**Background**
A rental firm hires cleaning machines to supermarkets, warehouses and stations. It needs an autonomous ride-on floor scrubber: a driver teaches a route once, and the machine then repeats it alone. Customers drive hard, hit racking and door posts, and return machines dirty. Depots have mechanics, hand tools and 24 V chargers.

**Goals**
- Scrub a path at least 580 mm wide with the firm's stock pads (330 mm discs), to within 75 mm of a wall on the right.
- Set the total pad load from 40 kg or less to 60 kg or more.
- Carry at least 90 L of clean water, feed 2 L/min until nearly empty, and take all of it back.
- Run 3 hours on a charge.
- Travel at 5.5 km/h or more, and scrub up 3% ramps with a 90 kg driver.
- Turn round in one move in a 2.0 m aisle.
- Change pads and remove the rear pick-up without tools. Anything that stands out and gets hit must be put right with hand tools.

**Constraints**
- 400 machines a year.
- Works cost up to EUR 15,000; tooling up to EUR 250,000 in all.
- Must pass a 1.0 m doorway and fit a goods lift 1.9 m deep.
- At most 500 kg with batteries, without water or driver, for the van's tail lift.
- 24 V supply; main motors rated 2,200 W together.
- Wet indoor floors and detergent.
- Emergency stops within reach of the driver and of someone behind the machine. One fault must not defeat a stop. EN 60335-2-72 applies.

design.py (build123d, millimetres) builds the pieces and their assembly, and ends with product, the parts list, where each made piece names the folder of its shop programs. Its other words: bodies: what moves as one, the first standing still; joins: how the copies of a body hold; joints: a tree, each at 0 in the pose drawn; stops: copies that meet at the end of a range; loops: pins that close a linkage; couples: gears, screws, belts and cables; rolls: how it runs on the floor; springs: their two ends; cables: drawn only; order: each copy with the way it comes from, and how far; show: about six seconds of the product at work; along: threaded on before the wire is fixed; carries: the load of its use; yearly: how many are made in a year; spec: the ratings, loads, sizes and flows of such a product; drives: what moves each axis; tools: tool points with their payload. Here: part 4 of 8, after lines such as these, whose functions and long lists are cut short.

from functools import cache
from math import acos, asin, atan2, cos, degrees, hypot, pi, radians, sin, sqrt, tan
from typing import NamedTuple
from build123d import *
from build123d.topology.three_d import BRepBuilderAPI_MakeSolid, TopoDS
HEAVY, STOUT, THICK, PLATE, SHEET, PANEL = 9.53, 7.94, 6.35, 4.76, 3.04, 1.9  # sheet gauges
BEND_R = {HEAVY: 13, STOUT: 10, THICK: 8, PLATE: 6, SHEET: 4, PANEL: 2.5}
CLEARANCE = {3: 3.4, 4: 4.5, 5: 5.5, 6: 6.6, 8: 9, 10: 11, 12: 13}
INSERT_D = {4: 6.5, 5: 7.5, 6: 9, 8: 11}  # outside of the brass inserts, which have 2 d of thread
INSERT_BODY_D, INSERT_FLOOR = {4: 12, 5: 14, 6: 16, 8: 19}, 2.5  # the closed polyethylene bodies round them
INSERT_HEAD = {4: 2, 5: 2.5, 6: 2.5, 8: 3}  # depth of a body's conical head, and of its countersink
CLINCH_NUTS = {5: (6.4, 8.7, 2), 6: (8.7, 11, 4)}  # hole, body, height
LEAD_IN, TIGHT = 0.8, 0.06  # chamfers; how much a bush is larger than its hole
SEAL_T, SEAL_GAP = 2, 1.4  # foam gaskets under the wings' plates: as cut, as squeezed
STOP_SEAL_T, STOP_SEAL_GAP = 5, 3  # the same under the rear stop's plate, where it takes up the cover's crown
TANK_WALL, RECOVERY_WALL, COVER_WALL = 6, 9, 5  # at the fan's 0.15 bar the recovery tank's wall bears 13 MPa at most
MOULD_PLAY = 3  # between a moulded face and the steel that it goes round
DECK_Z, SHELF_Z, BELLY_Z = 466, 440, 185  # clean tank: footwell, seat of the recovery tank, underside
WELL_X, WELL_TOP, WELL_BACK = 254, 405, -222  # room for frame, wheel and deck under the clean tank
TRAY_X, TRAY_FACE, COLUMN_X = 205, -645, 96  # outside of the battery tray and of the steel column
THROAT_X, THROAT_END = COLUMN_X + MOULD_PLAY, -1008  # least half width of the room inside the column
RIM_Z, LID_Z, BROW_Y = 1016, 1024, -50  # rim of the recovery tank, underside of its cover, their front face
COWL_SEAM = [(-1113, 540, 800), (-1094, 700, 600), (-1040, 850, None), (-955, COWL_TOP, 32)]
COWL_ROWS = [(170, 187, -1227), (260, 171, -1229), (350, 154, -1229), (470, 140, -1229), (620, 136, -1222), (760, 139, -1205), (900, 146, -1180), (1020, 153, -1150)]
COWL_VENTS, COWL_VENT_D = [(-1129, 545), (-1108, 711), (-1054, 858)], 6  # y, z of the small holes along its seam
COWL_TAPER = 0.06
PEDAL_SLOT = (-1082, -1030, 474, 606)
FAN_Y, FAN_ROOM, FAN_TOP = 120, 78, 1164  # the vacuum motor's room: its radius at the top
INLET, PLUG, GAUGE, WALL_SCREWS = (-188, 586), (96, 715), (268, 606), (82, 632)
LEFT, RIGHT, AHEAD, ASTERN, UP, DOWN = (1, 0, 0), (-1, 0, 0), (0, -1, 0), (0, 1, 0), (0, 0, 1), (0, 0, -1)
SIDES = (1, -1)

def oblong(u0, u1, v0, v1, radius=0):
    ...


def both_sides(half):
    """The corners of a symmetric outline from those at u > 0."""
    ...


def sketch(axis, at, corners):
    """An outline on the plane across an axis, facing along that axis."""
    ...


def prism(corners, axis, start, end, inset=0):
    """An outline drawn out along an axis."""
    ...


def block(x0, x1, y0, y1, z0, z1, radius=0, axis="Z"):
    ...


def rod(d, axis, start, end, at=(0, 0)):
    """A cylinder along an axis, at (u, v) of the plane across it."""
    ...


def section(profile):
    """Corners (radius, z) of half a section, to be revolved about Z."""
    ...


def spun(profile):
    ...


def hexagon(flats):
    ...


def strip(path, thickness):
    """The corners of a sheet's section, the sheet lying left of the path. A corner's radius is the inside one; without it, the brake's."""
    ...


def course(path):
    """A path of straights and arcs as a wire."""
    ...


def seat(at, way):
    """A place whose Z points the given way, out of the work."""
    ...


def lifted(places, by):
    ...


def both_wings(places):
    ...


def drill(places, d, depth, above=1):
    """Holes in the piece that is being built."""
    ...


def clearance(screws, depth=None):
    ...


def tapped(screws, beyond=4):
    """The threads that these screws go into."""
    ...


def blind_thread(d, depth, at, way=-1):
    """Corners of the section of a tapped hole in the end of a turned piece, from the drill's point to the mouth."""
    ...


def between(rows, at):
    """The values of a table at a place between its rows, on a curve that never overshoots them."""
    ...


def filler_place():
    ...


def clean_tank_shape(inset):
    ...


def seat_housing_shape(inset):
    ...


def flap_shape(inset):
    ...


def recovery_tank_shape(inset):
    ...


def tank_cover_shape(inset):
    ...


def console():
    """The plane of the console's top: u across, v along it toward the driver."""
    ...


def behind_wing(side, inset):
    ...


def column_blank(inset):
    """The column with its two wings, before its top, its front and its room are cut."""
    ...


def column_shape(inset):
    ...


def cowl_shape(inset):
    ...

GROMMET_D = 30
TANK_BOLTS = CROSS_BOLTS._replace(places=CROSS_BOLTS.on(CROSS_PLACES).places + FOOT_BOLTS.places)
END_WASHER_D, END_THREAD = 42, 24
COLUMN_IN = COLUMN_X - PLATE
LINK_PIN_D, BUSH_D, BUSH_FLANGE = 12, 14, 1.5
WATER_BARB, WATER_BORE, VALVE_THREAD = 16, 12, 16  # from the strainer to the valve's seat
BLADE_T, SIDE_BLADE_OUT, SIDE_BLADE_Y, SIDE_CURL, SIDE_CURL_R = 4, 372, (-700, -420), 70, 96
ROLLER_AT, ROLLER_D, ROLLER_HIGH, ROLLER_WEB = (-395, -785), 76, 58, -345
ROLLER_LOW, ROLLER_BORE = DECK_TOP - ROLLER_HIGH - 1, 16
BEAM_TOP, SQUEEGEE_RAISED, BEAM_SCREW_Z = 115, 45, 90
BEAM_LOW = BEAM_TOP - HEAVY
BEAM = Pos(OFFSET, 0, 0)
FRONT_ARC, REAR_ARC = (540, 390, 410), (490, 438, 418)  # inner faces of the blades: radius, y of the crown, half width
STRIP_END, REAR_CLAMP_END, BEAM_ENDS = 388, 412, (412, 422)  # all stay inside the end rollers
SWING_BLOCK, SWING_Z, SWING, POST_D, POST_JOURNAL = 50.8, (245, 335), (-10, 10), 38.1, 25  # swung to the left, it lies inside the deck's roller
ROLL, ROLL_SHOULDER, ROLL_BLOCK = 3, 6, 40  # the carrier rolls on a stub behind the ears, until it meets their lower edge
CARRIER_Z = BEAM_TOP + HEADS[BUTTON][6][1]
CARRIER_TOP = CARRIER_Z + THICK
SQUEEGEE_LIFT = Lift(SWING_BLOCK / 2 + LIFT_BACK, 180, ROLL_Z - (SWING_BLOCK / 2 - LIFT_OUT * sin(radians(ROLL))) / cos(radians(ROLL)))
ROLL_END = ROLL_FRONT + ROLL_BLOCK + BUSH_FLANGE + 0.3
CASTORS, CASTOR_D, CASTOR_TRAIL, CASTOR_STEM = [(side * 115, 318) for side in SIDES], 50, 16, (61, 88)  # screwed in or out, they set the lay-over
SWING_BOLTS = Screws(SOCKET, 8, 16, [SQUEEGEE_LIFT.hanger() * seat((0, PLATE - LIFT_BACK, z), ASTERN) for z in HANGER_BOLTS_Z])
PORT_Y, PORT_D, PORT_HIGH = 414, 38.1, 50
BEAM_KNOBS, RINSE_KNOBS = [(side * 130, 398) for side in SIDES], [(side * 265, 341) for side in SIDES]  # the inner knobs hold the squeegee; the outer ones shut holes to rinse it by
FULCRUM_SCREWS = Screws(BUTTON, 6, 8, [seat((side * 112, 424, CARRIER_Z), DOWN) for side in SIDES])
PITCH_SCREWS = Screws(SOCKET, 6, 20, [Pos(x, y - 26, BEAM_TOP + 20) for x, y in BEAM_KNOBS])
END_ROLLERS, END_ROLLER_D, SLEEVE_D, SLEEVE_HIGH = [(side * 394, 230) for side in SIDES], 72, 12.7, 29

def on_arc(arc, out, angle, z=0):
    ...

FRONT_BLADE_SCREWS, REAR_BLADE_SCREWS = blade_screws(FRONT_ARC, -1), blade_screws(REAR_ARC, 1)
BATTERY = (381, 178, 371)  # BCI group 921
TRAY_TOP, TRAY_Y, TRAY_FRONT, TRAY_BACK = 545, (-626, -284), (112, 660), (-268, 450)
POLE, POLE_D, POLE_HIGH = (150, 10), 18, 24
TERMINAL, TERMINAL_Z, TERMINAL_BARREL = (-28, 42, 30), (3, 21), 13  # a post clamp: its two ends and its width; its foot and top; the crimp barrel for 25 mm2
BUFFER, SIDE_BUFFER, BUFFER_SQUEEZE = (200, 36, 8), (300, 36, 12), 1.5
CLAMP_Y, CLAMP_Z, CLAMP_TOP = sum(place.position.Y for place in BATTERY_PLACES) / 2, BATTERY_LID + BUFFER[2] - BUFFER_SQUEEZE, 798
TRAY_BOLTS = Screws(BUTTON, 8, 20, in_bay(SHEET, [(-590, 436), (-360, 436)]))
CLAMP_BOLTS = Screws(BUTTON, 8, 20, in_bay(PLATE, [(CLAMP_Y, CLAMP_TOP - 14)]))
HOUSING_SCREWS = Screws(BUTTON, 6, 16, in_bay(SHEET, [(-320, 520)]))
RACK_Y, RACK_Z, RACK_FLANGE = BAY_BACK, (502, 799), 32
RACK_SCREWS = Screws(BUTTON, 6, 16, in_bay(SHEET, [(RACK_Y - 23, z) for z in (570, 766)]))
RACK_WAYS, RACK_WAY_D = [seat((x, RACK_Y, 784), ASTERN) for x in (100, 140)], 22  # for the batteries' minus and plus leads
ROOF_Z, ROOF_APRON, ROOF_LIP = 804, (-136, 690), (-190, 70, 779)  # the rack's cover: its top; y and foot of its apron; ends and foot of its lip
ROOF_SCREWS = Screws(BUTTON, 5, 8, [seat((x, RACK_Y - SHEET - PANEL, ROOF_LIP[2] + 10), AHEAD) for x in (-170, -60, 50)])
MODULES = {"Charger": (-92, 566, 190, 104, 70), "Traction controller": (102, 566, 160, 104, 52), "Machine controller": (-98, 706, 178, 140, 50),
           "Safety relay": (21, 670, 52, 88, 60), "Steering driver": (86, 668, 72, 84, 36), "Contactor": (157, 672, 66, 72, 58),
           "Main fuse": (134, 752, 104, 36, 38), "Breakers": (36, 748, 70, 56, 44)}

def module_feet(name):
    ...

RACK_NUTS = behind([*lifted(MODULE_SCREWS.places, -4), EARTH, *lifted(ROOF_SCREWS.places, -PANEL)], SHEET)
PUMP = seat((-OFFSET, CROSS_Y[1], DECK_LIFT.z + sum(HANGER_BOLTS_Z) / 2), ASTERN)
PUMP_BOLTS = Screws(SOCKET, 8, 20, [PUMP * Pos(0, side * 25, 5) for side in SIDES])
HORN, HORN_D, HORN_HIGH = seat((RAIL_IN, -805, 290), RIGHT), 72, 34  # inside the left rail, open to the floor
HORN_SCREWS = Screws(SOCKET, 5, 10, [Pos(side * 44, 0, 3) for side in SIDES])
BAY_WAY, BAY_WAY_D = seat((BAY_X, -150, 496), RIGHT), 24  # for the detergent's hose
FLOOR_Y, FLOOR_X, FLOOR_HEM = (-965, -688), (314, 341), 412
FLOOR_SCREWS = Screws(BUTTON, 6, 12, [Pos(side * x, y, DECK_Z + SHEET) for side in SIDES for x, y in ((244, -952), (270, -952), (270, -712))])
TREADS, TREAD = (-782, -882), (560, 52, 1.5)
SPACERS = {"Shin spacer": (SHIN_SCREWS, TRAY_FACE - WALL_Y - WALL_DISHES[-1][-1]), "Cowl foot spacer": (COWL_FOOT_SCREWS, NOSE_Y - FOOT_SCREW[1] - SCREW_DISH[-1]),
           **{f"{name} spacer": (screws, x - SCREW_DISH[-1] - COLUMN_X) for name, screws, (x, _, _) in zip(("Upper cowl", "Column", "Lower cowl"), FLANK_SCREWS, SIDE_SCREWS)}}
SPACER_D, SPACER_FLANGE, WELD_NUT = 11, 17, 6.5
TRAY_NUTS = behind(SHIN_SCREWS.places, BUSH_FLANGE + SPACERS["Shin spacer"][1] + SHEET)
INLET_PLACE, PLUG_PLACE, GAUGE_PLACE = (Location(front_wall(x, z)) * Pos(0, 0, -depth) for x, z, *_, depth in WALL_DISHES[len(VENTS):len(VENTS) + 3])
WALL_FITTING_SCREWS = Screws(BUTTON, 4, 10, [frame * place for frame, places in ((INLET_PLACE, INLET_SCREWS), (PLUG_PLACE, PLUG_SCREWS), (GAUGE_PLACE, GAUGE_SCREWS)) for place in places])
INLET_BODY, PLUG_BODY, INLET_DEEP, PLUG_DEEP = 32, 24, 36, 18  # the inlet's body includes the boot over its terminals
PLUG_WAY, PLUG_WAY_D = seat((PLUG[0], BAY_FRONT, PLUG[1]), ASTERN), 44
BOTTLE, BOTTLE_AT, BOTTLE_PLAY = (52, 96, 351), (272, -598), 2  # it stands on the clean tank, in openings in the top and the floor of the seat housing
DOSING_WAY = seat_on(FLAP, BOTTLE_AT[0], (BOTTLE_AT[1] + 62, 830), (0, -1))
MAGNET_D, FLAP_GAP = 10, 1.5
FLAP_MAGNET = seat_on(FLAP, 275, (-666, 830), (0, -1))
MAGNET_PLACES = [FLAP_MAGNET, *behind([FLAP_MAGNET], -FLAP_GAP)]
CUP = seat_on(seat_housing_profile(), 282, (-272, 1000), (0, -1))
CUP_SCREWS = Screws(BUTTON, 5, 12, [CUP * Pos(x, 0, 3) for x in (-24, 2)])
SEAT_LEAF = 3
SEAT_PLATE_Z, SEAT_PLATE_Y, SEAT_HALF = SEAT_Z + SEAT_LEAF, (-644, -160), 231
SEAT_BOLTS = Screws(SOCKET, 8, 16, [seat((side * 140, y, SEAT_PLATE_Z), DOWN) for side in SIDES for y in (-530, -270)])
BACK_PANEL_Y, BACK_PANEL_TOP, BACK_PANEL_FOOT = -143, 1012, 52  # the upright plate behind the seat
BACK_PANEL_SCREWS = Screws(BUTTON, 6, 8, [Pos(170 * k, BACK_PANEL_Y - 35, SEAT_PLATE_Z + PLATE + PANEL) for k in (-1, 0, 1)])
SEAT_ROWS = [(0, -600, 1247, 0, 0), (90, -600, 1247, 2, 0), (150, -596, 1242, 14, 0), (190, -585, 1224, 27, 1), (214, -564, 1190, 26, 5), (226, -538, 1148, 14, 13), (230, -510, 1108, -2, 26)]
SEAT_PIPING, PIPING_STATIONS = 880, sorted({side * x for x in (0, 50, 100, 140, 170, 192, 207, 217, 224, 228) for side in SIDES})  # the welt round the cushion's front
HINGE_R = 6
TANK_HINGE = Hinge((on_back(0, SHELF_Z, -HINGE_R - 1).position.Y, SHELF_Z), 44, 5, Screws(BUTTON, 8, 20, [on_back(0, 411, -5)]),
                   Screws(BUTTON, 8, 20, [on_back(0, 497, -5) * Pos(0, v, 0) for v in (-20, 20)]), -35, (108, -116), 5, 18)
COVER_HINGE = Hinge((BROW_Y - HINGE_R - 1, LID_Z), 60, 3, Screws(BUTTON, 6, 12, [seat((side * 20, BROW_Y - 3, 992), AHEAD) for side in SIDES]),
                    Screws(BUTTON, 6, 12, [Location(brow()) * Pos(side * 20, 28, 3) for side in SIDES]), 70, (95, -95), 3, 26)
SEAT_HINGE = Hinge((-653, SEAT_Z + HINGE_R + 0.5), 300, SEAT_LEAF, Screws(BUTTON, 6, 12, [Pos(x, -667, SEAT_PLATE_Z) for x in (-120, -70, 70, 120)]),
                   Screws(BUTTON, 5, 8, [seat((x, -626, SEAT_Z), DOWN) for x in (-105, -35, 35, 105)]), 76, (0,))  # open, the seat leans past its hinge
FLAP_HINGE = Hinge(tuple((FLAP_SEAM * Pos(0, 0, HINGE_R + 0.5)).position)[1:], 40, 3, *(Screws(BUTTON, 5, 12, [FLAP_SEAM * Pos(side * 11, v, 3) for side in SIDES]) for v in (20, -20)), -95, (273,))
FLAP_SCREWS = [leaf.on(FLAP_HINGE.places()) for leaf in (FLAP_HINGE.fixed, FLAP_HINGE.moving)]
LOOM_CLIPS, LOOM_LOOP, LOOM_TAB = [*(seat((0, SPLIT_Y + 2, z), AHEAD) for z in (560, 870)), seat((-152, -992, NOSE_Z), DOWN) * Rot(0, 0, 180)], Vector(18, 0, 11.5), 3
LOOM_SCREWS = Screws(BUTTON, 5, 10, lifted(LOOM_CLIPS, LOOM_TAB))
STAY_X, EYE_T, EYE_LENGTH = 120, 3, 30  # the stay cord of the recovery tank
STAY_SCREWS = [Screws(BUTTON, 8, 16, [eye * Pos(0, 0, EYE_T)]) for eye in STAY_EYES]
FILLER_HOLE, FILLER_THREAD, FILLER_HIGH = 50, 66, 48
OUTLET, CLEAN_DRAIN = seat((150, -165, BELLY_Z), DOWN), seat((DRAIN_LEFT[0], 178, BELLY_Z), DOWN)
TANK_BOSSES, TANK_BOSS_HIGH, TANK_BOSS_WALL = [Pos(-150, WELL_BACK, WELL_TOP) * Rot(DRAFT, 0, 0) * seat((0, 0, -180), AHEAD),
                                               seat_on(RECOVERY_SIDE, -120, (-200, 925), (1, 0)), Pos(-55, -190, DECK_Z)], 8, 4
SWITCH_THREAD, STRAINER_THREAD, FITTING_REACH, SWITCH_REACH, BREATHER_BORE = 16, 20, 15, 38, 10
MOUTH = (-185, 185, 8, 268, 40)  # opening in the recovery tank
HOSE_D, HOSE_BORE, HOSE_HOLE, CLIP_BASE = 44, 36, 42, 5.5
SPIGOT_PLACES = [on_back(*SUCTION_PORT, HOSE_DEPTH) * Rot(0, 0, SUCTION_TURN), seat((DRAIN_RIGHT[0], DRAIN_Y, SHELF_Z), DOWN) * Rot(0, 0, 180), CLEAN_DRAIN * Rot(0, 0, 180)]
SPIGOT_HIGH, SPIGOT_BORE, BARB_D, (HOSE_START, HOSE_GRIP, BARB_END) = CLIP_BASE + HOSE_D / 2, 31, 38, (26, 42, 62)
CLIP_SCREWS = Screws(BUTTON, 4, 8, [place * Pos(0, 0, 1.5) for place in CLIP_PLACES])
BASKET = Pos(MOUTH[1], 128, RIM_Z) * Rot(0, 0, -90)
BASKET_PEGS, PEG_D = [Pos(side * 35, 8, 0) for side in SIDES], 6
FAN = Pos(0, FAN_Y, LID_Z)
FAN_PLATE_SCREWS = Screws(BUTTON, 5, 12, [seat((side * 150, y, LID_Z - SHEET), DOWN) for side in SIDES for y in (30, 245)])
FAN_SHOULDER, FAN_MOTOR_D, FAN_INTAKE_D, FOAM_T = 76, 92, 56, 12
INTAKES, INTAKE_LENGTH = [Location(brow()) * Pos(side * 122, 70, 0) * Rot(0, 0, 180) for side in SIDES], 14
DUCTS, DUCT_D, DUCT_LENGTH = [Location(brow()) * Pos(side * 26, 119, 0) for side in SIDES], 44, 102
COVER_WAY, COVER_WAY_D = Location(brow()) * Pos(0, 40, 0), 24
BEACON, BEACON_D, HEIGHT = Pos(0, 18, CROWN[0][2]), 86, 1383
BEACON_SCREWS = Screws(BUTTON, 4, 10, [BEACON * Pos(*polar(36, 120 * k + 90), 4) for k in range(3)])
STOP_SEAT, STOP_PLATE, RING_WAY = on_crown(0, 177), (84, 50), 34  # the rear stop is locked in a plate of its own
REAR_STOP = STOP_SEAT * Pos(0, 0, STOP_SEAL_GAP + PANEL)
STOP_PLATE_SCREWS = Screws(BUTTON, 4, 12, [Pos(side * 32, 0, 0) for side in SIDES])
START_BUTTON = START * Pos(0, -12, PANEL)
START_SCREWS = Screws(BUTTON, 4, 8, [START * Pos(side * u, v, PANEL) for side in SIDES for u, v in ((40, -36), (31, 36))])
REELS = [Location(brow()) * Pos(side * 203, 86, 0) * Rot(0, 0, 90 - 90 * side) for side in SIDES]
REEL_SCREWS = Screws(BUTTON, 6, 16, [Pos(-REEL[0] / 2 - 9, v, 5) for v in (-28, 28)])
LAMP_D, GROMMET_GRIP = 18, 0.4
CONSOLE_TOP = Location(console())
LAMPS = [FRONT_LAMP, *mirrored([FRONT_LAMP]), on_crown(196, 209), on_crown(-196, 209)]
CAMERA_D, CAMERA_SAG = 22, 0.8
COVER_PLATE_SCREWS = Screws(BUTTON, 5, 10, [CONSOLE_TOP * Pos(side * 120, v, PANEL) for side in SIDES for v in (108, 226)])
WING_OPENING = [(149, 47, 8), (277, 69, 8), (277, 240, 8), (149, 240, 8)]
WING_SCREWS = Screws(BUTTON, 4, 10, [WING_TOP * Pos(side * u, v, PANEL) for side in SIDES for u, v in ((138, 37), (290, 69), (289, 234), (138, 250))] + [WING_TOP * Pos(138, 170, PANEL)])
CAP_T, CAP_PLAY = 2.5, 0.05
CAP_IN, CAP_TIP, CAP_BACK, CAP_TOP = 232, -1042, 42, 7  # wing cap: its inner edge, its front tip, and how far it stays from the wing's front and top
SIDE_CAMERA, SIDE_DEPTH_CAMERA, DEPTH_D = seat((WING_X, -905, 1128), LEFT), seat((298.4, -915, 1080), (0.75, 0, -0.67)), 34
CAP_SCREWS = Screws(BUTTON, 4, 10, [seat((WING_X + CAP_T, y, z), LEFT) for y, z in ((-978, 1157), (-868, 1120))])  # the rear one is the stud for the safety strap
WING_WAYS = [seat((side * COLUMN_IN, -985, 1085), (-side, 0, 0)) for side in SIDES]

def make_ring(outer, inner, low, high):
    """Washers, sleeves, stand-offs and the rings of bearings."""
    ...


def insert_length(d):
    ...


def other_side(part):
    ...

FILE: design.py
def make_deck_roller():
    with BuildPart() as roller:
        revolve(section([(ROLLER_BORE / 2, 0), (ROLLER_D / 2 - 0.1, 0, 6), (ROLLER_D / 2 - 0.1, ROLLER_HIGH, 6), (ROLLER_BORE / 2, ROLLER_HIGH)]), Axis.Z)
    return roller.part


# ---------------------------------------------------------------- rear squeegee
def band(arc, near, far, half, low, high):
    """A curved strip between two distances from an arc, out to a half width."""
    radius, crown, _ = arc
    angle = degrees(asin(half / radius))
    face = Rot(0, 0, 90 - angle) * section(oblong(radius + min(near, far), radius + max(near, far), low, high))
    return Pos(0, crown - radius, 0) * Solid.revolve(face, 2 * angle, Axis.Z)


def make_beam_plate():
    front, rear = ([on_arc(arc, out, k * degrees(asin(half / (arc[0] + out)))) for k in (1, 0, -1)] for arc, out, half in zip((FRONT_ARC, REAR_ARC), (-10, 9), BEAM_ENDS))
    with BuildPart() as plate:
        with BuildSketch(Plane.XY.offset(BEAM_LOW)) as plan:
            with BuildLine():
                ThreePointArc(*front)
                ThreePointArc(*rear)
                Line(front[0], rear[0])
                Line(front[2], rear[2])
            make_face()
            fillet(plan.vertices(), 5)
        extrude(amount=HEAVY)
        drill([Pos(0, PORT_Y, BEAM_TOP)], PORT_D - 3, HEAVY)
        drill([Pos(x, y, BEAM_TOP) for x, y in BEAM_KNOBS + RINSE_KNOBS + END_ROLLERS], 8, HEAVY)
    return plate.part


def squeegee_strip(arc, near, far, half, low, high, screws, cut):
    with BuildPart() as curved:
        add(band(arc, near, far, half, low, high))
        cut(screws)
    return curved.part


def make_front_rib():
    return squeegee_strip(FRONT_ARC, 0, PLATE, STRIP_END, BEAM_SCREW_Z - 14, BEAM_LOW, FRONT_BLADE_SCREWS, tapped)


def make_rear_rib():
    return squeegee_strip(REAR_ARC, 0, -PLATE, STRIP_END, BEAM_SCREW_Z - 14, BEAM_LOW, REAR_BLADE_SCREWS, tapped)


def make_front_blade():
    """Its notches let the water in."""
    with BuildPart() as blade:
        add(squeegee_strip(FRONT_ARC, 0, -BLADE_T, FRONT_ARC[2], SQUEEGEE_RAISED, BEAM_LOW, FRONT_BLADE_SCREWS, clearance))
        with Locations((0, FRONT_ARC[1] - FRONT_ARC[0], SQUEEGEE_RAISED)), PolarLocations(FRONT_ARC[0], 7, 54, 84):
            Box(20, 8, 24, mode=Mode.SUBTRACT)
    return blade.part


def make_rear_blade():
    return squeegee_strip(REAR_ARC, 0, BLADE_T, REAR_ARC[2], SQUEEGEE_RAISED, BEAM_LOW, REAR_BLADE_SCREWS, clearance)


def make_front_clamp():
    return squeegee_strip(FRONT_ARC, -BLADE_T, -BLADE_T - PANEL, FRONT_ARC[2], BEAM_SCREW_Z - 13, BEAM_SCREW_Z + 13, FRONT_BLADE_SCREWS, clearance)


def make_rear_clamp():
    return squeegee_strip(REAR_ARC, BLADE_T, BLADE_T + PANEL, REAR_CLAMP_END, BEAM_SCREW_Z - 13, BEAM_SCREW_Z + 13, REAR_BLADE_SCREWS, clearance)


def make_suction_port():
    return make_ring(PORT_D, PORT_D - 3, 0, PORT_HIGH)


def make_carrier():
    """The knobs' slots are open to the rear, so that a squeegee which catches on something pulls out."""
    nose, slot = SQUEEGEE_LIFT.ears().position.Y - 26, CLEARANCE[8] / 2 + 0.5
    with BuildPart() as carrier:
        extrude(sketch("Z", CARRIER_Z, both_sides([(46, nose, 10), (62, 298, 20), (136, 298, 16), (152, 378, 40), (152, 428, 8), (100, 437, 20), (30, 428, 6), (30, PORT_Y - 30, 24)])), THICK)
        for x, y in BEAM_KNOBS:
            extrude(sketch("Z", CARRIER_Z, oblong(x - slot, x + slot, y - slot, y + 50, slot)), THICK, mode=Mode.SUBTRACT)
        drill([Pos(x, y, CARRIER_TOP) for x, y in CASTORS], 10, THICK)
        tapped(FULCRUM_SCREWS)
        tapped(PITCH_SCREWS)
    return carrier.part

def make_roll_stub():
    journal = POST_JOURNAL / 2 - 0.02
    with BuildPart() as stub:
        revolve(section([(0, 0), (POST_D / 2, 0), (POST_D / 2, ROLL_SHOULDER - LEAD_IN), (POST_D / 2 - LEAD_IN, ROLL_SHOULDER), (journal, ROLL_SHOULDER), (journal, ROLL_END - LEAD_IN),
                         (journal - LEAD_IN, ROLL_END), *blind_thread(12, END_THREAD, ROLL_END)[::-1]]), Axis.Z)
    return stub.part


def make_roll_block():
    with BuildPart() as roll:
        extrude(sketch("Z", 0, oblong(-SWING_BLOCK / 2, SWING_BLOCK / 2, -SWING_BLOCK / 2, SWING_BLOCK / 2)), ROLL_BLOCK)
        Hole((POST_JOURNAL + 3) / 2)
    return roll.part


def make_castor_stem():
    low, top = CASTOR_STEM
    with BuildPart() as stem:
        revolve(section([(0, low - 9.5), (4, low - 9.5), (4, low - 7), (16, low - 7), (16, low - 3, -1.5), (5, low - 3), (5, top - 0.8), (4.2, top), (0, top)]), Axis.Z)
        extrude(sketch("Z", low - 3, hexagon(17)), 3)
    return stem.part


def make_castor_fork():
    top, axle = CASTOR_STEM[0] - 7, (CASTOR_TRAIL, CASTOR_D / 2)
    with BuildPart() as fork:
        extrude(sketch("X", -13, [(-13, top), (14, top), (axle[0] + 8, axle[1] - 7, 6), (axle[0] - 8, axle[1] - 7, 6)]), 26)
        add(block(-10.5, 10.5, -30, 40, 0, top - 2.5), mode=Mode.SUBTRACT)
        add([rod(34, "Z", top - 2.5, top), rod(8, "X", -15, 15, axle)])
        drill([Pos(0, 0, top)], 8.06, 2.5)
    return fork.part


def make_castor_wheel():
    with BuildPart() as wheel:
        revolve(section([(4.03, -10.3), (9, -10.3), (9, -9), (CASTOR_D / 2, -9, -2.5), (CASTOR_D / 2, 9, -2.5), (9, 9), (9, 10.3), (4.03, 10.3)]), Axis.Z)
    return wheel.part


def make_swing_block():
    with BuildPart() as swing:
        extrude(sketch("Z", SWING_Z[0], oblong(-SWING_BLOCK / 2, SWING_BLOCK / 2, -SWING_BLOCK / 2, SWING_BLOCK / 2)), SWING_Z[1] - SWING_Z[0])
        drill([Pos(0, 0, SWING_Z[1])], POST_JOURNAL + 3, SWING_Z[1] - SWING_Z[0])
        tapped(SWING_BOLTS.on([BEAM.inverse()]))
    return swing.part


def make_roller_sleeve():
    return make_ring(SLEEVE_D, 8.5, 0, SLEEVE_HIGH)


def make_end_roller():
    bore, top = SLEEVE_D / 2 + 0.15, SLEEVE_HIGH - 0.5
    with BuildPart() as roller:
        revolve(section([(bore, 0), (12, 0), (12, 8), (END_ROLLER_D / 2, 8, 7), (END_ROLLER_D / 2, top, 7), (bore, top)]), Axis.Z)
    return roller.part


# ---------------------------------------------------------------- mouldings, with what is drilled and routed in them
class Bore(NamedTuple):
    place: Location
    d: float
    depth: float = 9
    kind: str = "drill"
    sink: float = 0  # depth of its 90 degree countersink

    def tool(self):
        r = self.d / 2
        return self.place * (spun([(0, -self.depth), (r, -self.depth), (r, -self.sink), (r + self.sink + 2, 2), (0, 2)]) if self.sink else rod(self.d, "Z", -self.depth, 7))


class Opening(NamedTuple):
    place: Location
    corners: list
    depth: float


def bores(places, *sizes):
    return [Bore(place, *sizes) for place in places]


def boss_hole(place, d):
    return Bore(place, d + 2 * TANK_BOSS_WALL, RECOVERY_WALL + 3)


def spacer_seats(name):
    return lifted(SPACERS[name][0].places, -BUSH_FLANGE)


def spacer_holes(*names):
    return [bore for name in names for bore in bores(spacer_seats(name), SPACER_D + 0.5, round(SPACERS[name][1]) + 3)]


def hollow(shape, wall):
    """A moulding as it leaves the mould: one solid between its skin and the face of its hollow."""
    skin, room = (shape(inset).shell().wrapped for inset in (0, wall))
    return Solid(BRepBuilderAPI_MakeSolid(skin, TopoDS.Shell(room.Reversed())).Solid())


# Inserts: the screws that go into them, the thickness that these clamp, the moulding.
# Each is blind brass in a closed polyethylene body, whose conical head is spin-welded into a countersink: at 8 MPa that cone alone holds 1 kN (M4) to 2.3 kN (M8), and it seals.
INSERTS = {"Frame insert": (TANK_BOLTS, PLATE, "Clean tank"), "Tray insert": (TRAY_BOLTS, SHEET + MOULD_PLAY, "Clean tank"), "Floor insert": (FLOOR_SCREWS, SHEET, "Clean tank"),
           "Lower hinge insert": (TANK_HINGE.fixed.on(TANK_HINGE.places()), TANK_HINGE.leaf, "Clean tank"), "Lower stay insert": (STAY_SCREWS[0], EYE_T, "Clean tank"),
           "Housing insert": (HOUSING_SCREWS, SHEET + MOULD_PLAY, "Seat housing"), "Rack insert": (RACK_SCREWS, SHEET + MOULD_PLAY, "Seat housing"),
           "Clamp insert": (CLAMP_BOLTS, PLATE + MOULD_PLAY, "Seat housing"), "Seat hinge insert": (SEAT_HINGE.fixed, SEAT_LEAF, "Seat housing"),
           "Fitting insert": (WALL_FITTING_SCREWS, 3, "Seat housing"), "Cup insert": (CUP_SCREWS, 3, "Seat housing"),
           "Upper hinge insert": (TANK_HINGE.moving.on(TANK_HINGE.places()), TANK_HINGE.leaf, "Recovery tank"), "Upper stay insert": (STAY_SCREWS[1], EYE_T, "Recovery tank"),
           "Brow insert": (COVER_HINGE.fixed.on(COVER_HINGE.places()), COVER_HINGE.leaf, "Recovery tank"), "Clip insert": (CLIP_SCREWS, 1.5, "Recovery tank"),
           "Loom insert": (LOOM_SCREWS._replace(places=LOOM_SCREWS.places[:2]), LOOM_TAB, "Recovery tank"),
           "Cover insert": (COVER_HINGE.moving.on(COVER_HINGE.places()), COVER_HINGE.leaf, "Tank cover"), "Fan plate insert": (FAN_PLATE_SCREWS, SHEET, "Tank cover"),
           "Beacon insert": (BEACON_SCREWS, 4, "Tank cover"), "Start insert": (START_SCREWS, PANEL, "Tank cover"),
           "Stop insert": (STOP_PLATE_SCREWS.on([REAR_STOP]), PANEL + STOP_SEAL_GAP, "Tank cover"), "Reel insert": (REEL_SCREWS.on(REELS), 5, "Tank cover"),
           "Console insert": (COVER_PLATE_SCREWS, PANEL, "Column housing"), "Wing insert": (WING_SCREWS, PANEL + SEAL_GAP, "Column housing"),
           "Cap insert": (CAP_SCREWS._replace(places=both_wings(CAP_SCREWS.places)), CAP_T, "Column housing"),
           "Flap hinge insert": (FLAP_SCREWS[0], FLAP_HINGE.leaf, "Seat housing"), "Flap insert": (FLAP_SCREWS[1], FLAP_HINGE.leaf, "Flap")}


class Insert(NamedTuple):
    brass: str
    body: str
    d: int
    place: Location
    host: str


def inserts_of_size(d):
    seats = [(f"{name}-{k}", place, host) for name, (screws, grip, host) in INSERTS.items() if screws.d == d for k, place in enumerate(lifted(screws.places, -grip), 1)]
    return [Insert(brass, f"M{d} insert body-{k}", d, place, host) for k, (brass, place, host) in enumerate(seats, 1)]


def inserts_in(host):
    return [insert for d in INSERT_D for insert in inserts_of_size(d) if insert.host == host]


def insert_holes(host):
    return [Bore(insert.place, INSERT_BODY_D[insert.d], insert_length(insert.d), sink=INSERT_HEAD[insert.d]) for insert in inserts_in(host)]


def moulding(shell, holes, openings=()):
    with BuildPart() as piece:
        add(shell)
        add([h.tool() for h in holes] + [o.place * prism(o.corners, "Z", -o.depth, 3) for o in openings], mode=Mode.SUBTRACT)
    return piece.part


def clean_tank_holes():
    return [*insert_holes("Clean tank"), Bore(filler_place(), FILLER_HOLE), Bore(CLEAN_DRAIN, HOSE_HOLE), boss_hole(OUTLET, STRAINER_THREAD),
            *(boss_hole(place, SWITCH_THREAD) for place in TANK_BOSSES[::2])]


def make_clean_tank():
    return moulding(hollow(clean_tank_shape, TANK_WALL), clean_tank_holes())


def seat_housing_holes():
    return [*insert_holes("Seat housing"), *spacer_holes("Shin spacer"), Bore(INLET_PLACE, INLET_BODY + 1, INLET_DEEP + 6), Bore(PLUG_PLACE, PLUG_BODY + 1), Bore(PLUG_WAY, PLUG_WAY_D),
            *bores([GAUGE_PLACE * Pos(0, 20 * k, 0) for k in range(-2, 3)], 12), Bore(FLAP_MAGNET, MAGNET_D), Bore(DOSING_WAY, 8), Bore(BAY_WAY, BAY_WAY_D)]


def seat_housing_openings():
    u, v = (size / 2 + BOTTLE_PLAY for size in BOTTLE[:2])
    return [Opening(Pos(*BOTTLE_AT, 798), oblong(-u, u, -v, v, 12), 48), Opening(seat((*BOTTLE_AT, DECK_Z), DOWN), oblong(-u, u, -v, v, 12), 8)]


def make_seat_housing():
    return moulding(hollow(seat_housing_shape, COVER_WALL), seat_housing_holes(), seat_housing_openings())


def flap_holes():
    return [*insert_holes("Flap"), Bore(MAGNET_PLACES[1], MAGNET_D)]


def flap_openings():
    """The bottle's top and its hose stand up into the flap."""
    u, v = (size / 2 + BOTTLE_PLAY for size in BOTTLE[:2])
    return [Opening(seat((*BOTTLE_AT, 756), DOWN), oblong(-u, u, -v - 48, v + 2, 12), 53)]


def make_flap():
    return moulding(hollow(flap_shape, COVER_WALL), flap_holes(), flap_openings())


def recovery_tank_holes():
    return [*insert_holes("Recovery tank"), *bores(SPIGOT_PLACES[:2], HOSE_HOLE, RECOVERY_WALL + 8),
            *bores([BASKET * peg for peg in BASKET_PEGS], PEG_D, RECOVERY_WALL + 3), boss_hole(TANK_BOSSES[1], SWITCH_THREAD)]


def recovery_tank_openings():
    return [Opening(Pos(0, 0, RIM_Z), oblong(*MOUTH), RECOVERY_WALL + 2)]


def make_recovery_tank():
    return moulding(hollow(recovery_tank_shape, RECOVERY_WALL), recovery_tank_holes(), recovery_tank_openings())


def tank_cover_holes():
    return [*insert_holes("Tank cover"), *bores(INTAKES, DUCT_D), *bores(DUCTS, DUCT_D, DUCT_LENGTH + 3), Bore(FAN * seat((0, 0, FAN_TOP - LID_Z), DOWN), FAN_INTAKE_D), Bore(BEACON, 12),
            Bore(STOP_SEAT, RING_WAY), Bore(START_BUTTON * Pos(0, 0, -PANEL), RING_WAY), Bore(COVER_WAY, COVER_WAY_D), *bores(LAMPS[2:], LAMP_D)]


def make_tank_cover():
    return moulding(hollow(tank_cover_shape, COVER_WALL), tank_cover_holes())


def column_holes():
    return [*insert_holes("Column housing"), *spacer_holes("Column spacer"), *bores(LAMPS[:2], LAMP_D), *bores(lifted(WING_WAYS, COLUMN_IN - THROAT_X - 2), GROMMET_D + 4),
            *bores(both_wings([SIDE_CAMERA]), CAMERA_D), *bores(both_wings([SIDE_DEPTH_CAMERA]), DEPTH_D, 12)]


def column_openings():
    front, rear, low, high = PEDAL_SLOT
    return [*(Opening(CONSOLE_TOP, [(side * u, v, r) for u, v, r in WING_OPENING], 8) for side in SIDES),
            Opening(seat((-141, 0, 0), RIGHT), [(front, -high, 22), (rear, -high, 8), (rear, -low, 8), (front, -low, 8)], 43)]


def make_column():
    return moulding(hollow(column_shape, COVER_WALL), column_holes(), column_openings())


def cowl_holes():
    vents = [seat((between(COWL_ROWS, z)[0] + (y - COWL_SEAM[0][0]) * COWL_TAPER, y, z), LEFT) for y, z in COWL_VENTS]
    return [*spacer_holes("Upper cowl spacer", "Lower cowl spacer", "Cowl foot spacer"), *bores(both_wings(vents), COWL_VENT_D)]


def make_cowl():
    return moulding(hollow(cowl_shape, COVER_WALL), cowl_holes())


@cache
def cap_shell():
    with BuildPart() as cap:
        add(column_blank(-CAP_T))
        add(block(CAP_IN, 400, CAP_TIP, -700, 1035, 1240), mode=Mode.INTERSECT)
        add(behind_wing(1, CAP_BACK), mode=Mode.INTERSECT)
        add(console() * block(0, 500, -400, 600, -400, -CAP_TOP), mode=Mode.INTERSECT)
        add(column_blank(-CAP_PLAY), mode=Mode.SUBTRACT)
    return cap.part


def wing_cap_holes():
    return [*bores(CAP_SCREWS.places, CLEARANCE[CAP_SCREWS.d]), *bores(lifted([SIDE_CAMERA], CAP_T), CAMERA_D + 0.5), *bores(lifted([SIDE_DEPTH_CAMERA], CAP_T), DEPTH_D + 0.5, 12)]


def make_wing_cap():
    return moulding(cap_shell(), wing_cap_holes())


def make_right_wing_cap():
    return other_side(make_wing_cap())


# ---------------------------------------------------------------- batteries and electrics
def make_battery_tray():
    half, top = TRAY_FRONT
    with BuildPart() as tray:
        extrude(sketch("Y", TRAY_Y[0], strip([(-TRAY_X, TRAY_TOP), (-TRAY_X, WELL_TOP), (TRAY_X, WELL_TOP), (TRAY_X, TRAY_TOP)], SHEET)), TRAY_Y[1] - TRAY_Y[0])
        extrude(sketch("X", -half, strip([(TRAY_FACE, top), (TRAY_FACE, WELL_TOP), (TRAY_Y[0] + 1, WELL_TOP)], SHEET)), 2 * half)
        extrude(sketch("X", -half, strip([(TRAY_Y[1] - 1, WELL_TOP), (TRAY_BACK[0], WELL_TOP), TRAY_BACK], SHEET)), 2 * half)
        fillet([e for e in tray.edges() if e.length < SHEET + 0.01 and e.center().Z > TRAY_TOP - 1], 10)
        clearance(TRAY_BOLTS)
        clearance(HOUSING_SCREWS)
        drill(TRAY_NUTS, CLINCH_NUTS[6][0], SHEET)
    return tray.part


def make_battery():
    length, width, height = BATTERY
    with BuildPart() as battery:
        extrude(sketch("Z", 0, oblong(1 - length / 2, length / 2 - 1, 1 - width / 2, width / 2 - 1, 8)), height - 50)
        extrude(sketch("Z", height - 50, oblong(-length / 2, length / 2, -width / 2, width / 2, 8)), 26)
        with Locations(*((side * POLE[0], POLE[1], height - POLE_HIGH / 2) for side in SIDES)):
            Cylinder(POLE_D / 2, POLE_HIGH)
        with Locations((0, -45, height - 19)), GridLocations(58, 0, 6, 1):
            Cylinder(15, 10)
    return battery.part


def make_battery_buffer():
    """Its holes clear the nuts of the screws in the tray's front."""
    length, width, thickness = BUFFER
    with BuildPart() as buffer:
        extrude(sketch("Z", 0, oblong(-length / 2, length / 2, -width / 2, width / 2, 4)), thickness)
        with GridLocations(2 * WALL_SCREWS[0], 0, 2, 1):
            Hole(7)
    return buffer.part


def make_side_buffer():
    length, width, thickness = SIDE_BUFFER
    with BuildPart() as buffer:
        extrude(sketch("Z", 0, oblong(-length / 2, length / 2, -width / 2, width / 2, 4)), thickness)
    return buffer.part


def make_battery_clamp():
    with BuildPart() as clamp:
        extrude(sketch("Y", CLAMP_Y - BUFFER[1] / 2, strip([(-TRAY_X, CLAMP_TOP), (-TRAY_X, CLAMP_Z), (TRAY_X, CLAMP_Z), (TRAY_X, CLAMP_TOP)], PLATE)), BUFFER[1])
        fillet(clamp.edges().filter_by(Axis.X).group_by(Axis.Z)[-1], 8)
        clearance(CLAMP_BOLTS)
    return clamp.part


def make_pole_clamp():
    """A slit ring that its bolt draws shut on the post. The lead is crimped in its barrel, along X."""
    (jaws, end, width), (low, top) = TERMINAL, TERMINAL_Z
    middle = (low + top) / 2
    with BuildPart() as clamp:
        add([rod(width, "Z", low, top), block(jaws, 0, -8, 8, low, top, 3), rod(TERMINAL_BARREL, "X", 0, end, (0, middle))])
        add([rod(POLE_D - 0.04, "Z", low, top), block(jaws, 0, -1, 1, low, top)], mode=Mode.SUBTRACT)
        add([rod(6, "Y", -14, 14, (jaws + 8, middle)), *(Pos(jaws + 8, 0, middle) * prism(hexagon(10), "Y", side * 8, side * 13) for side in SIDES)])
    return clamp.part


def make_pole_cap():
    """It covers post, bolt and barrel, and its lips snap under the clamp's ring."""
    (jaws, end, width), (low, top), wall, lip = TERMINAL, TERMINAL_Z, 2, 0.7
    half = width / 2
    with BuildPart() as cap:
        extrude(sketch("Z", 0, oblong(jaws - 1 - wall, end + 2 + wall, -half - wall, half + wall, 6)), POLE_HIGH + wall)
        fillet(cap.edges().group_by(Axis.Z)[-1], 2)
        extrude(sketch("X", jaws - 1, both_sides([(half + 0.5, 0), (half - lip, low - 1), (half - lip, low), (half, low), (half, POLE_HIGH)])), end - jaws + 3, mode=Mode.SUBTRACT)
        extrude(sketch("X", end, both_sides([(6, -1), (6, (low + top) / 2 + 6, 6)])), 2 + wall, mode=Mode.SUBTRACT)
    return cap.part


def make_pole_fuse():
    """Clamped on the pole, under its own cover. The lead leaves its end along X."""
    with BuildPart() as fuse:
        extrude(sketch("Z", 0, oblong(-15, 55, -15, 15, 8)), POLE_HIGH + 5)
        fillet(fuse.edges().group_by(Axis.Z)[-1], 3)
        drill([seat((0, 0, 0), DOWN)], POLE_D - 0.04, POLE_HIGH)
    return fuse.part


def make_shim(d):
    return make_ring(2.5 * d, CLEARANCE[d], -MOULD_PLAY, 0)


def make_rack():
    """The panel that carries the controllers."""
    front = RACK_Y - RACK_FLANGE - SHEET
    with BuildPart() as rack:
        extrude(sketch("Z", RACK_Z[0], strip([(TRAY_X, front), (TRAY_X, RACK_Y), (-TRAY_X, RACK_Y), (-TRAY_X, front)], SHEET)), RACK_Z[1] - RACK_Z[0])
        clearance(RACK_SCREWS)
        drill(RACK_NUTS, CLINCH_NUTS[5][0], SHEET)
        drill(RACK_WAYS, RACK_WAY_D, SHEET)
    return rack.part


def make_rack_cover():
    """Keeps drips and fingers off the terminals, and sheds water behind them."""
    (apron, foot), (start, end, lip), front = ROOF_APRON, ROOF_LIP, RACK_Y - SHEET - PANEL
    roof, bend = [(apron, foot), (apron, ROOF_Z)], front + BEND_R[PANEL] + PANEL
    with BuildPart() as cover:
        extrude(sketch("X", -TRAY_X, strip([*roof, (bend + 0.5, ROOF_Z)], PANEL)), 2 * TRAY_X)
        extrude(sketch("X", start, strip([(bend + 1, ROOF_Z), (front, ROOF_Z), (front, lip)], PANEL)), end - start)
        fillet([e for e in cover.edges().filter_by(Axis.Y) if e.center().Z < lip + 1], 5)
        clearance(ROOF_SCREWS)
    return cover.part


def make_loom_clip():
    """The loom passes its loop along Y."""
    centre = (LOOM_LOOP.X, LOOM_LOOP.Z)
    with BuildPart() as clip:
        add([rod(2 * LOOM_LOOP.Z, "Y", -7, 7, centre), block(-8, LOOM_LOOP.X, -7, 7, 0, LOOM_TAB)])
        add(rod(2 * LOOM_LOOP.Z - LOOM_TAB, "Y", -7, 7, centre), mode=Mode.SUBTRACT)
        drill([Pos(0, 0, LOOM_TAB)], CLEARANCE[LOOM_SCREWS.d], LOOM_TAB)
    return clip.part


def make_module(name, fins=0, studs=0, plugs=0):
    """A bought box on its base plate, with cooling fins, bolt terminals or keyed sockets on its face."""
    _, _, width, height, depth = MODULES[name]
    body = width / 2 - 14
    with BuildPart() as module:
        extrude(sketch("Z", 0, oblong(-width / 2, width / 2, -height / 2, height / 2, 5)), 4)
        extrude(sketch("Z", 4, oblong(-body, body, 1 - height / 2, height / 2 - 1, 5)), depth - 16)
        if fins:
            with Locations((0, -10, depth - 6)), GridLocations(2 * (body - 6) / (fins - 1), 0, fins, 1):
                Box(3, height - 34, 12)
        if studs:
            with Locations((0, height / 2 - 16, depth - 6)), GridLocations(2 * (body - 10) / (studs - 1), 0, studs, 1):
                Cylinder(5, 12)
        if plugs:
            with Locations((0, height / 2 - 12 if fins else 12 - height / 2, depth - 6)), GridLocations(2 * body / plugs, 0, plugs, 1):
                Box(2 * body / plugs - 6, 14, 12)
        clearance(module_feet(name))
    return module.part


def make_horn():
    with BuildPart() as horn:
        extrude(sketch("Z", 0, oblong(-52, 52, -9, 9, 8)), 3)
        revolve(section([(0, 0), (HORN_D / 2, 0), (HORN_D / 2, HORN_HIGH, -2.5), (HORN_D / 2 - 7, HORN_HIGH), (10, HORN_HIGH - 8), (8, HORN_HIGH - 3), (0, HORN_HIGH - 3)]), Axis.Z)
        clearance(HORN_SCREWS)
    return horn.part


def make_dosing_pump():
    with BuildPart() as pump:
        extrude(sketch("Z", 0, oblong(-12, 12, -35, 35, 10)), 5)
        add([block(-50, 20, -16, 16, 0, 40, 6), rod(30, "X", 20, 62, (0, 22))])
        add(rod(6, "Y", -26, 26, (-36, 22)))
        add(rod(3, "Y", -26, 26, (-36, 22)), mode=Mode.SUBTRACT)
        clearance(PUMP_BOLTS.on([PUMP.inverse()]))
    return pump.part


def make_wall_fitting(width, height, places, body=0, proud=0, deep=0):
    """A bought socket or window on an oblong flange."""
    with BuildPart() as fitting:
        extrude(sketch("Z", 0, oblong(-width / 2, width / 2, -height / 2, height / 2, min(width / 2 - 0.5, 12))), 3)
        if body:
            add([rod(body, "Z", -deep, 0), block(-width / 2 + 4, width / 2 - 4, -height / 2 + 17, height / 2 - 17, 3, proud, 4)])
            add(block(-width / 2 + 7, width / 2 - 7, -height / 2 + 21, height / 2 - 21, 3, proud, 2), mode=Mode.SUBTRACT)
        drill(places, CLEARANCE[WALL_FITTING_SCREWS.d], 3)
    return fitting.part


def make_inlet_cap():
    """Plugs the mouth of the mains inlet while no cord is in it."""
    with BuildPart() as cap:
        add([block(-17, 17, -22, 22, 4, 9, 2), block(-21, 21, -27, 27, 9, 11.5, 5), block(-8, 8, 26, 31, 9.5, 11.5, 2)])
    return cap.part


# ---------------------------------------------------------------- floor and seat
def make_floor_plate():
    (front, rear), (narrow, wide) = FLOOR_Y, FLOOR_X
    edge = Vector(wide - narrow, rear - front)
    with BuildPart() as floor:
        extrude(sketch("Z", DECK_Z, both_sides([(narrow - 12, front), (wide - 12, rear)])), SHEET)
        hem = strip([(SHEET, FLOOR_HEM), (SHEET, DECK_Z + SHEET), (-14, DECK_Z + SHEET)], SHEET)
        flange = Pos(narrow, front, 0) * Rot(0, 0, -degrees(atan2(edge.X, edge.Y))) * prism(hem, "Y", 0, edge.length - 1.5)
        add([flange, flange.mirror(Plane.YZ)])
        clearance(FLOOR_SCREWS)
    return floor.part


def make_tread():
    length, width, thickness = TREAD
    with BuildPart() as tread:
        extrude(sketch("Z", 0, oblong(-length / 2, length / 2, -width / 2, width / 2, 6)), thickness)
    return tread.part


def make_seat_plate():
    with BuildPart() as plate:
        extrude(sketch("Z", SEAT_PLATE_Z, oblong(-SEAT_HALF, SEAT_HALF, *SEAT_PLATE_Y, 25)), PLATE)
        extrude(sketch("Z", SEAT_PLATE_Z, oblong(-100, 100, -540, -230, 30)), PLATE, mode=Mode.SUBTRACT)
        clearance(SEAT_BOLTS)
        tapped(SEAT_HINGE.moving)
        tapped(BACK_PANEL_SCREWS)
    return plate.part


def make_back_panel():
    """Closes the gap between the seat and the recovery tank, where the loom runs, and tips forward with the seat."""
    low = SEAT_PLATE_Z + PLATE
    with BuildPart() as panel:
        extrude(sketch("X", -SEAT_HALF, strip([(BACK_PANEL_Y - BACK_PANEL_FOOT, low), (BACK_PANEL_Y, low), (BACK_PANEL_Y, BACK_PANEL_TOP)], PANEL)), 2 * SEAT_HALF)
        fillet([e for e in panel.edges() if e.length < PANEL + 0.01 and (e.center().Z > BACK_PANEL_TOP - 1 or e.center().Y < BACK_PANEL_Y - BACK_PANEL_FOOT + 1)], 8)
        clearance(BACK_PANEL_SCREWS)
    return panel.part


def make_seat():
    def profile(x):
        front, top, swell, tuck = between(SEAT_ROWS, abs(x))
        spots = [(front + 30, 848 + tuck), (front / 2 - 130, 844 + tuck), (-312, 848 + tuck), (-246 - tuck, 894 + tuck / 2), (-208 - 1.4 * tuck, 990), (-176 - 1.3 * tuck, top - 72), (-180 - tuck, top - 15), (-200 - tuck / 2, top),
                 (-224 - 0.3 * swell, top - 22), (-243 - swell, 0.55 * top + 445), (-264 - 1.2 * swell, 1008), (-294 - 1.3 * swell, 945 + 0.8 * swell), (-348, 920 + swell), (front / 2 - 150, 928 + 0.8 * swell),
                 (front + 48, 938 + 0.3 * swell - tuck / 3), (front + 6, 914), (front + 3, 874 + tuck / 2)]
        return Wire([Edge.make_spline([Vector(x, y, z) for y, z in spots], periodic=True, parameters=list(range(len(spots) + 1)))])

    stations = [0, 90, 150, 190, 214, 230]
    with BuildPart() as cushion:
        add(shell := Solid.make_loft([profile(x) for x in sorted({side * x for x in stations for side in SIDES})]))
        seams = [[(side * x, z) for x, z in ((118, 1230), (100, 1168), (92, 1110), (104, 1050), (124, 990))] for side in SIDES] + [[(x, 1140 - x * x / 330) for x in (-85, -42, 0, 42, 85)]]
        lines = [[min((p for p, _ in shell.find_intersection_points(Axis((x, -700, z), ASTERN))), key=lambda p: p.Y) + (0, -1, 0) for x, z in seam] for seam in seams]
        lines += [[max((p for p, _ in shell.find_intersection_points(Axis((side * x, y, 700), UP))), key=lambda p: p.Z) + (0, 0, 1) for x, y in ((118, -372), (104, -420), (102, -470), (116, -525))] for side in SIDES]
        for line in lines:
            path = Edge.make_spline(line)
            add(Solid.sweep(Face(Wire.make_circle(4, Plane(path @ 0, z_dir=path % 0))), path), mode=Mode.SUBTRACT)
        piping = [min((p for p, _ in shell.find_intersection_points(Axis((x, -800, SEAT_PIPING), ASTERN))), key=lambda p: p.Y) for x in PIPING_STATIONS]
        path = Edge.make_spline(piping)
        add(Solid.sweep(Face(Wire.make_circle(3, Plane(path @ 0, z_dir=path % 0))), path))
        for side in SIDES:
            add(block(side * 140 - 16, side * 140 + 16, -560, -255, SEAT_PLATE_Z + PLATE, 862, 3, "Y"))
        add([rod(8, "Y", -600, -550, (-140, 830)), block(-175, -120, -622, -596, 826, 834, 6)])
        tapped(SEAT_BOLTS, 2)
    return cushion.part

def make_cup_holder():
    with BuildPart() as cup:
        add(Pos(CUP.position) * spun([(0, -10), (38, -10), (43, 74), (46, 74), (46, 82, -1.5), (0, 82)]))
        add(CUP * block(-60, 60, -60, 60, 0, 120), mode=Mode.INTERSECT)
        add((Pos(CUP.position) * spun([(0, -10), (35.5, -10), (41, 83), (0, 83)])).intersect(CUP * block(-60, 60, -60, 60, 3, 120)), mode=Mode.SUBTRACT)
        add(Pos(CUP.position) * block(-9, 9, -60, 0, 34, 90, 8, "Y"), mode=Mode.SUBTRACT)
        clearance(CUP_SCREWS)
    return cup.part


def make_bottle():
    width, length, height = BOTTLE
    with BuildPart() as bottle:
        extrude(sketch("Z", 0, oblong(-width / 2, width / 2, -length / 2, length / 2, 12)), height - 16)
        fillet(bottle.edges().group_by(Axis.Z)[-1], 7)
        fillet(bottle.edges().group_by(Axis.Z)[0], 3)
        add(Pos(0, 14, 0) * spun([(0, height - 17), (19, height - 17), (19, height + 8, -1.5), (0, height + 8)]))
        add(block(1.5 - width / 2, width / 2 - 1.5, 1.5 - length / 2, length / 2 - 1.5, 6, height - 22, 11), mode=Mode.SUBTRACT)
        drill([Pos(0, 14, height + 8)], 6, 32)
    return bottle.part


def make_hinge_leaf(hinge, moves):
    """The fixed leaf has the outer knuckles and the pin; the moving one has the middle knuckle, with the lug that stops it."""
    axis, half, third = Vector(0, *hinge.axis), hinge.width / 2, hinge.width / 6

    def lying(screws, near, low, high, far=None):
        face = Plane(screws.places[0])
        foot = axis - face.z_dir * (axis - face.origin).dot(face.z_dir)
        reaches = [Vector(0, p.position.Y, p.position.Z) - foot for p in screws.places]
        away, far = reaches[0].normalized(), far or max(r.length for r in reaches) + 1.2 * screws.d + 3
        return Plane(foot, away.cross(face.z_dir), face.z_dir) * block(-half, half, near, far, low, high, 3 if low < 0 else 0)

    own = hinge.moving if moves else hinge.fixed
    with BuildPart() as leaf:
        add(lying(own, 0.4, -hinge.leaf, 0))
        if moves:
            add([rod(2 * HINGE_R + 2.6, "X", side * (third - 0.2), side * half, hinge.axis) for side in SIDES], mode=Mode.SUBTRACT)
            lug = lying(hinge.fixed, 3, -hinge.sunk, 6, hinge.lug).intersect(block(0.2 - third, third - 0.2, -2000, 2000, 0, 2000)).solid()
            add([rod(2 * HINGE_R, "X", 0.2 - third, third - 0.2, hinge.axis), lug.rotate(Axis(axis, LEFT), -hinge.opens)])
            add(rod(5.06, "X", -half, half, hinge.axis), mode=Mode.SUBTRACT)
        else:
            add(rod(2 * hinge.lug + 4.6 if hinge.sunk else 2 * HINGE_R + 2.6, "X", -third, third, hinge.axis), mode=Mode.SUBTRACT)
            add([rod(5, "X", -half, half, hinge.axis), *(rod(2 * HINGE_R, "X", side * third, side * half, hinge.axis) for side in SIDES)])
        clearance(own)
    return leaf.part


# ---------------------------------------------------------------- water and vacuum
def make_filler_neck():
    with BuildPart() as neck:
        revolve(section([(22, -8), (FILLER_HOLE / 2, -8), (FILLER_HOLE / 2, 0), (38, 0), (38, 4), (FILLER_THREAD / 2, 4), (FILLER_THREAD / 2, FILLER_HIGH), (29, FILLER_HIGH), (29, 8), (22, 3)]), Axis.Z)
    return neck.part


def make_filler_cap():
    with BuildPart() as cap:
        revolve(section([(0, 0), (FILLER_THREAD / 2, 0), (FILLER_THREAD / 2, -16), (43, -16), (43, 4, 5), (0, 10)]), Axis.Z)
        with PolarLocations(46, 12), Locations((0, 0, -4)):
            Cylinder(5, 26, mode=Mode.SUBTRACT)
    return cap.part


def make_tank_boss(d):
    bore, spigot = d / 2, d / 2 + TANK_BOSS_WALL
    with BuildPart() as boss:
        revolve(section([(bore, -8), (spigot, -8), (spigot, 0), (spigot + 6, 0), (spigot + 6, 3), (spigot + 2, TANK_BOSS_HIGH), (bore, TANK_BOSS_HIGH)]), Axis.Z)
    return boss.part


def make_breather():
    """Lets the air out as the tank fills. The float ball that shuts it against a surge is not drawn"""
    with BuildPart() as plug:
        add(rod(SWITCH_THREAD, "Z", -FITTING_REACH, 0))
        extrude(sketch("Z", 0, hexagon(22)), 6)
        Hole(BREATHER_BORE / 2)
    return plug.part


def make_eye(d, thickness, length):
    """The pressed end of a stay or a lead: a flat ring for its screw, and a barrel along Y."""
    with BuildPart() as eye:
        add([rod(2 * d + 1, "Z", 0, thickness), block(-d / 4, d / 4, 0, length / 2 + 1, 0, thickness), rod(0.75 * d, "Y", length / 2, length, (0, 0.375 * d + 0.2))])
        Hole(CLEARANCE[d] / 2)
    return eye.part


def make_strainer():
    with BuildPart() as strainer:
        revolve(section([(0, -FITTING_REACH), (STRAINER_THREAD / 2, -FITTING_REACH), (STRAINER_THREAD / 2, 0), (16, 0), (16, 22), (26, 26), (26, 46), (22, 47), (20, 92, -5), (0, 92)]), Axis.Z)
        add([rod(WATER_BARB, "Y", 0, 48, (0, 36)), block(14, 44, -5, 5, 8, 14, 4)])
        revolve(section([(0, -FITTING_REACH), (6, -FITTING_REACH), (6, 27), (18, 29), (17, 86), (0, 86)]), Axis.Z, mode=Mode.SUBTRACT)
        add(rod(WATER_BORE, "Y", 0, 48, (0, 36)), mode=Mode.SUBTRACT)
    return strainer.part


def make_level_switch():
    with BuildPart() as switch:
        revolve(section([(0, -SWITCH_REACH), (5, 5 - SWITCH_REACH), (5, -FITTING_REACH), (SWITCH_THREAD / 2, -FITTING_REACH), (SWITCH_THREAD / 2, 0), (0, 0)]), Axis.Z)
        extrude(sketch("Z", 0, hexagon(22)), 7)
    return switch.part


def hose(path, ribs):
    """A hose along a path, corrugated between two shares of its length."""
    count, r = round(path.length * (ribs[1] - ribs[0]) / 16), HOSE_D / 2
    with BuildPart() as tube:
        with BuildSketch(Plane(path @ 0, z_dir=path % 0)):
            Circle(r)
            Circle(HOSE_BORE / 2, mode=Mode.SUBTRACT)
        sweep(path=path)
        with Locations(*(seat(path @ share, path % share) for share in (ribs[0] + (ribs[1] - ribs[0]) * (k + 0.5) / count for k in range(count)))):
            add(spun([(r + 0.7, -7), (r + 0.7, 7), (r - 2.3, 0)]), mode=Mode.SUBTRACT)
    return tube.part


def on_branch(reach):
    """The place on a spigot's branch, its Z along the branch."""
    return seat((0, reach, SPIGOT_HIGH), ASTERN)


def over_barb(spigot):
    """The points of a hose that is pushed over a spigot, from its end."""
    return [(spigot * on_branch(reach)).position for reach in (HOSE_START, HOSE_GRIP, BARB_END)]


def barb():
    r = BARB_D / 2
    return spun([(SPIGOT_BORE / 2, HOSE_START), (r, HOSE_START), (r, BARB_END - 7), (r + 0.5, BARB_END - 7), (r - 1.5, BARB_END), (SPIGOT_BORE / 2, BARB_END)])


def make_hose_spigot(neck=RECOVERY_WALL):
    """Its neck is welded into the tank's wall, and ends flush with the recovery tank's floor."""
    with BuildPart() as spigot:
        with BuildSketch(Plane.XY.offset(-neck)):
            Circle(HOSE_HOLE / 2)
            Circle(SPIGOT_BORE / 2, mode=Mode.SUBTRACT)
        sweep(path=Plane.YZ * course([(0, -neck), (0, SPIGOT_HIGH, HOSE_HOLE / 2 + 1), (HOSE_START, SPIGOT_HIGH)]))
        add(on_branch(0) * barb())
    return spigot.part


def make_inlet_spigot():
    """The suction hose's elbow has a second barb inside the tank, for the standpipe."""
    neck = RECOVERY_WALL + 4
    with BuildPart() as spigot:
        add([make_hose_spigot(neck), seat((0, 0, HOSE_START - neck), DOWN) * barb()])
    return spigot.part


def bent_hose(path):
    """A smooth hose as it lies in its bends. Its path of corners (y, z) starts along Y or Z."""
    start, ahead = (Vector(0, *corner[:2]) for corner in path[:2])
    with BuildPart() as bent:
        with BuildSketch(Plane(start, LEFT, ahead - start)):
            Circle(HOSE_D / 2)
            Circle(HOSE_BORE / 2, mode=Mode.SUBTRACT)
        sweep(path=Plane.YZ * course(path))
    return bent.part
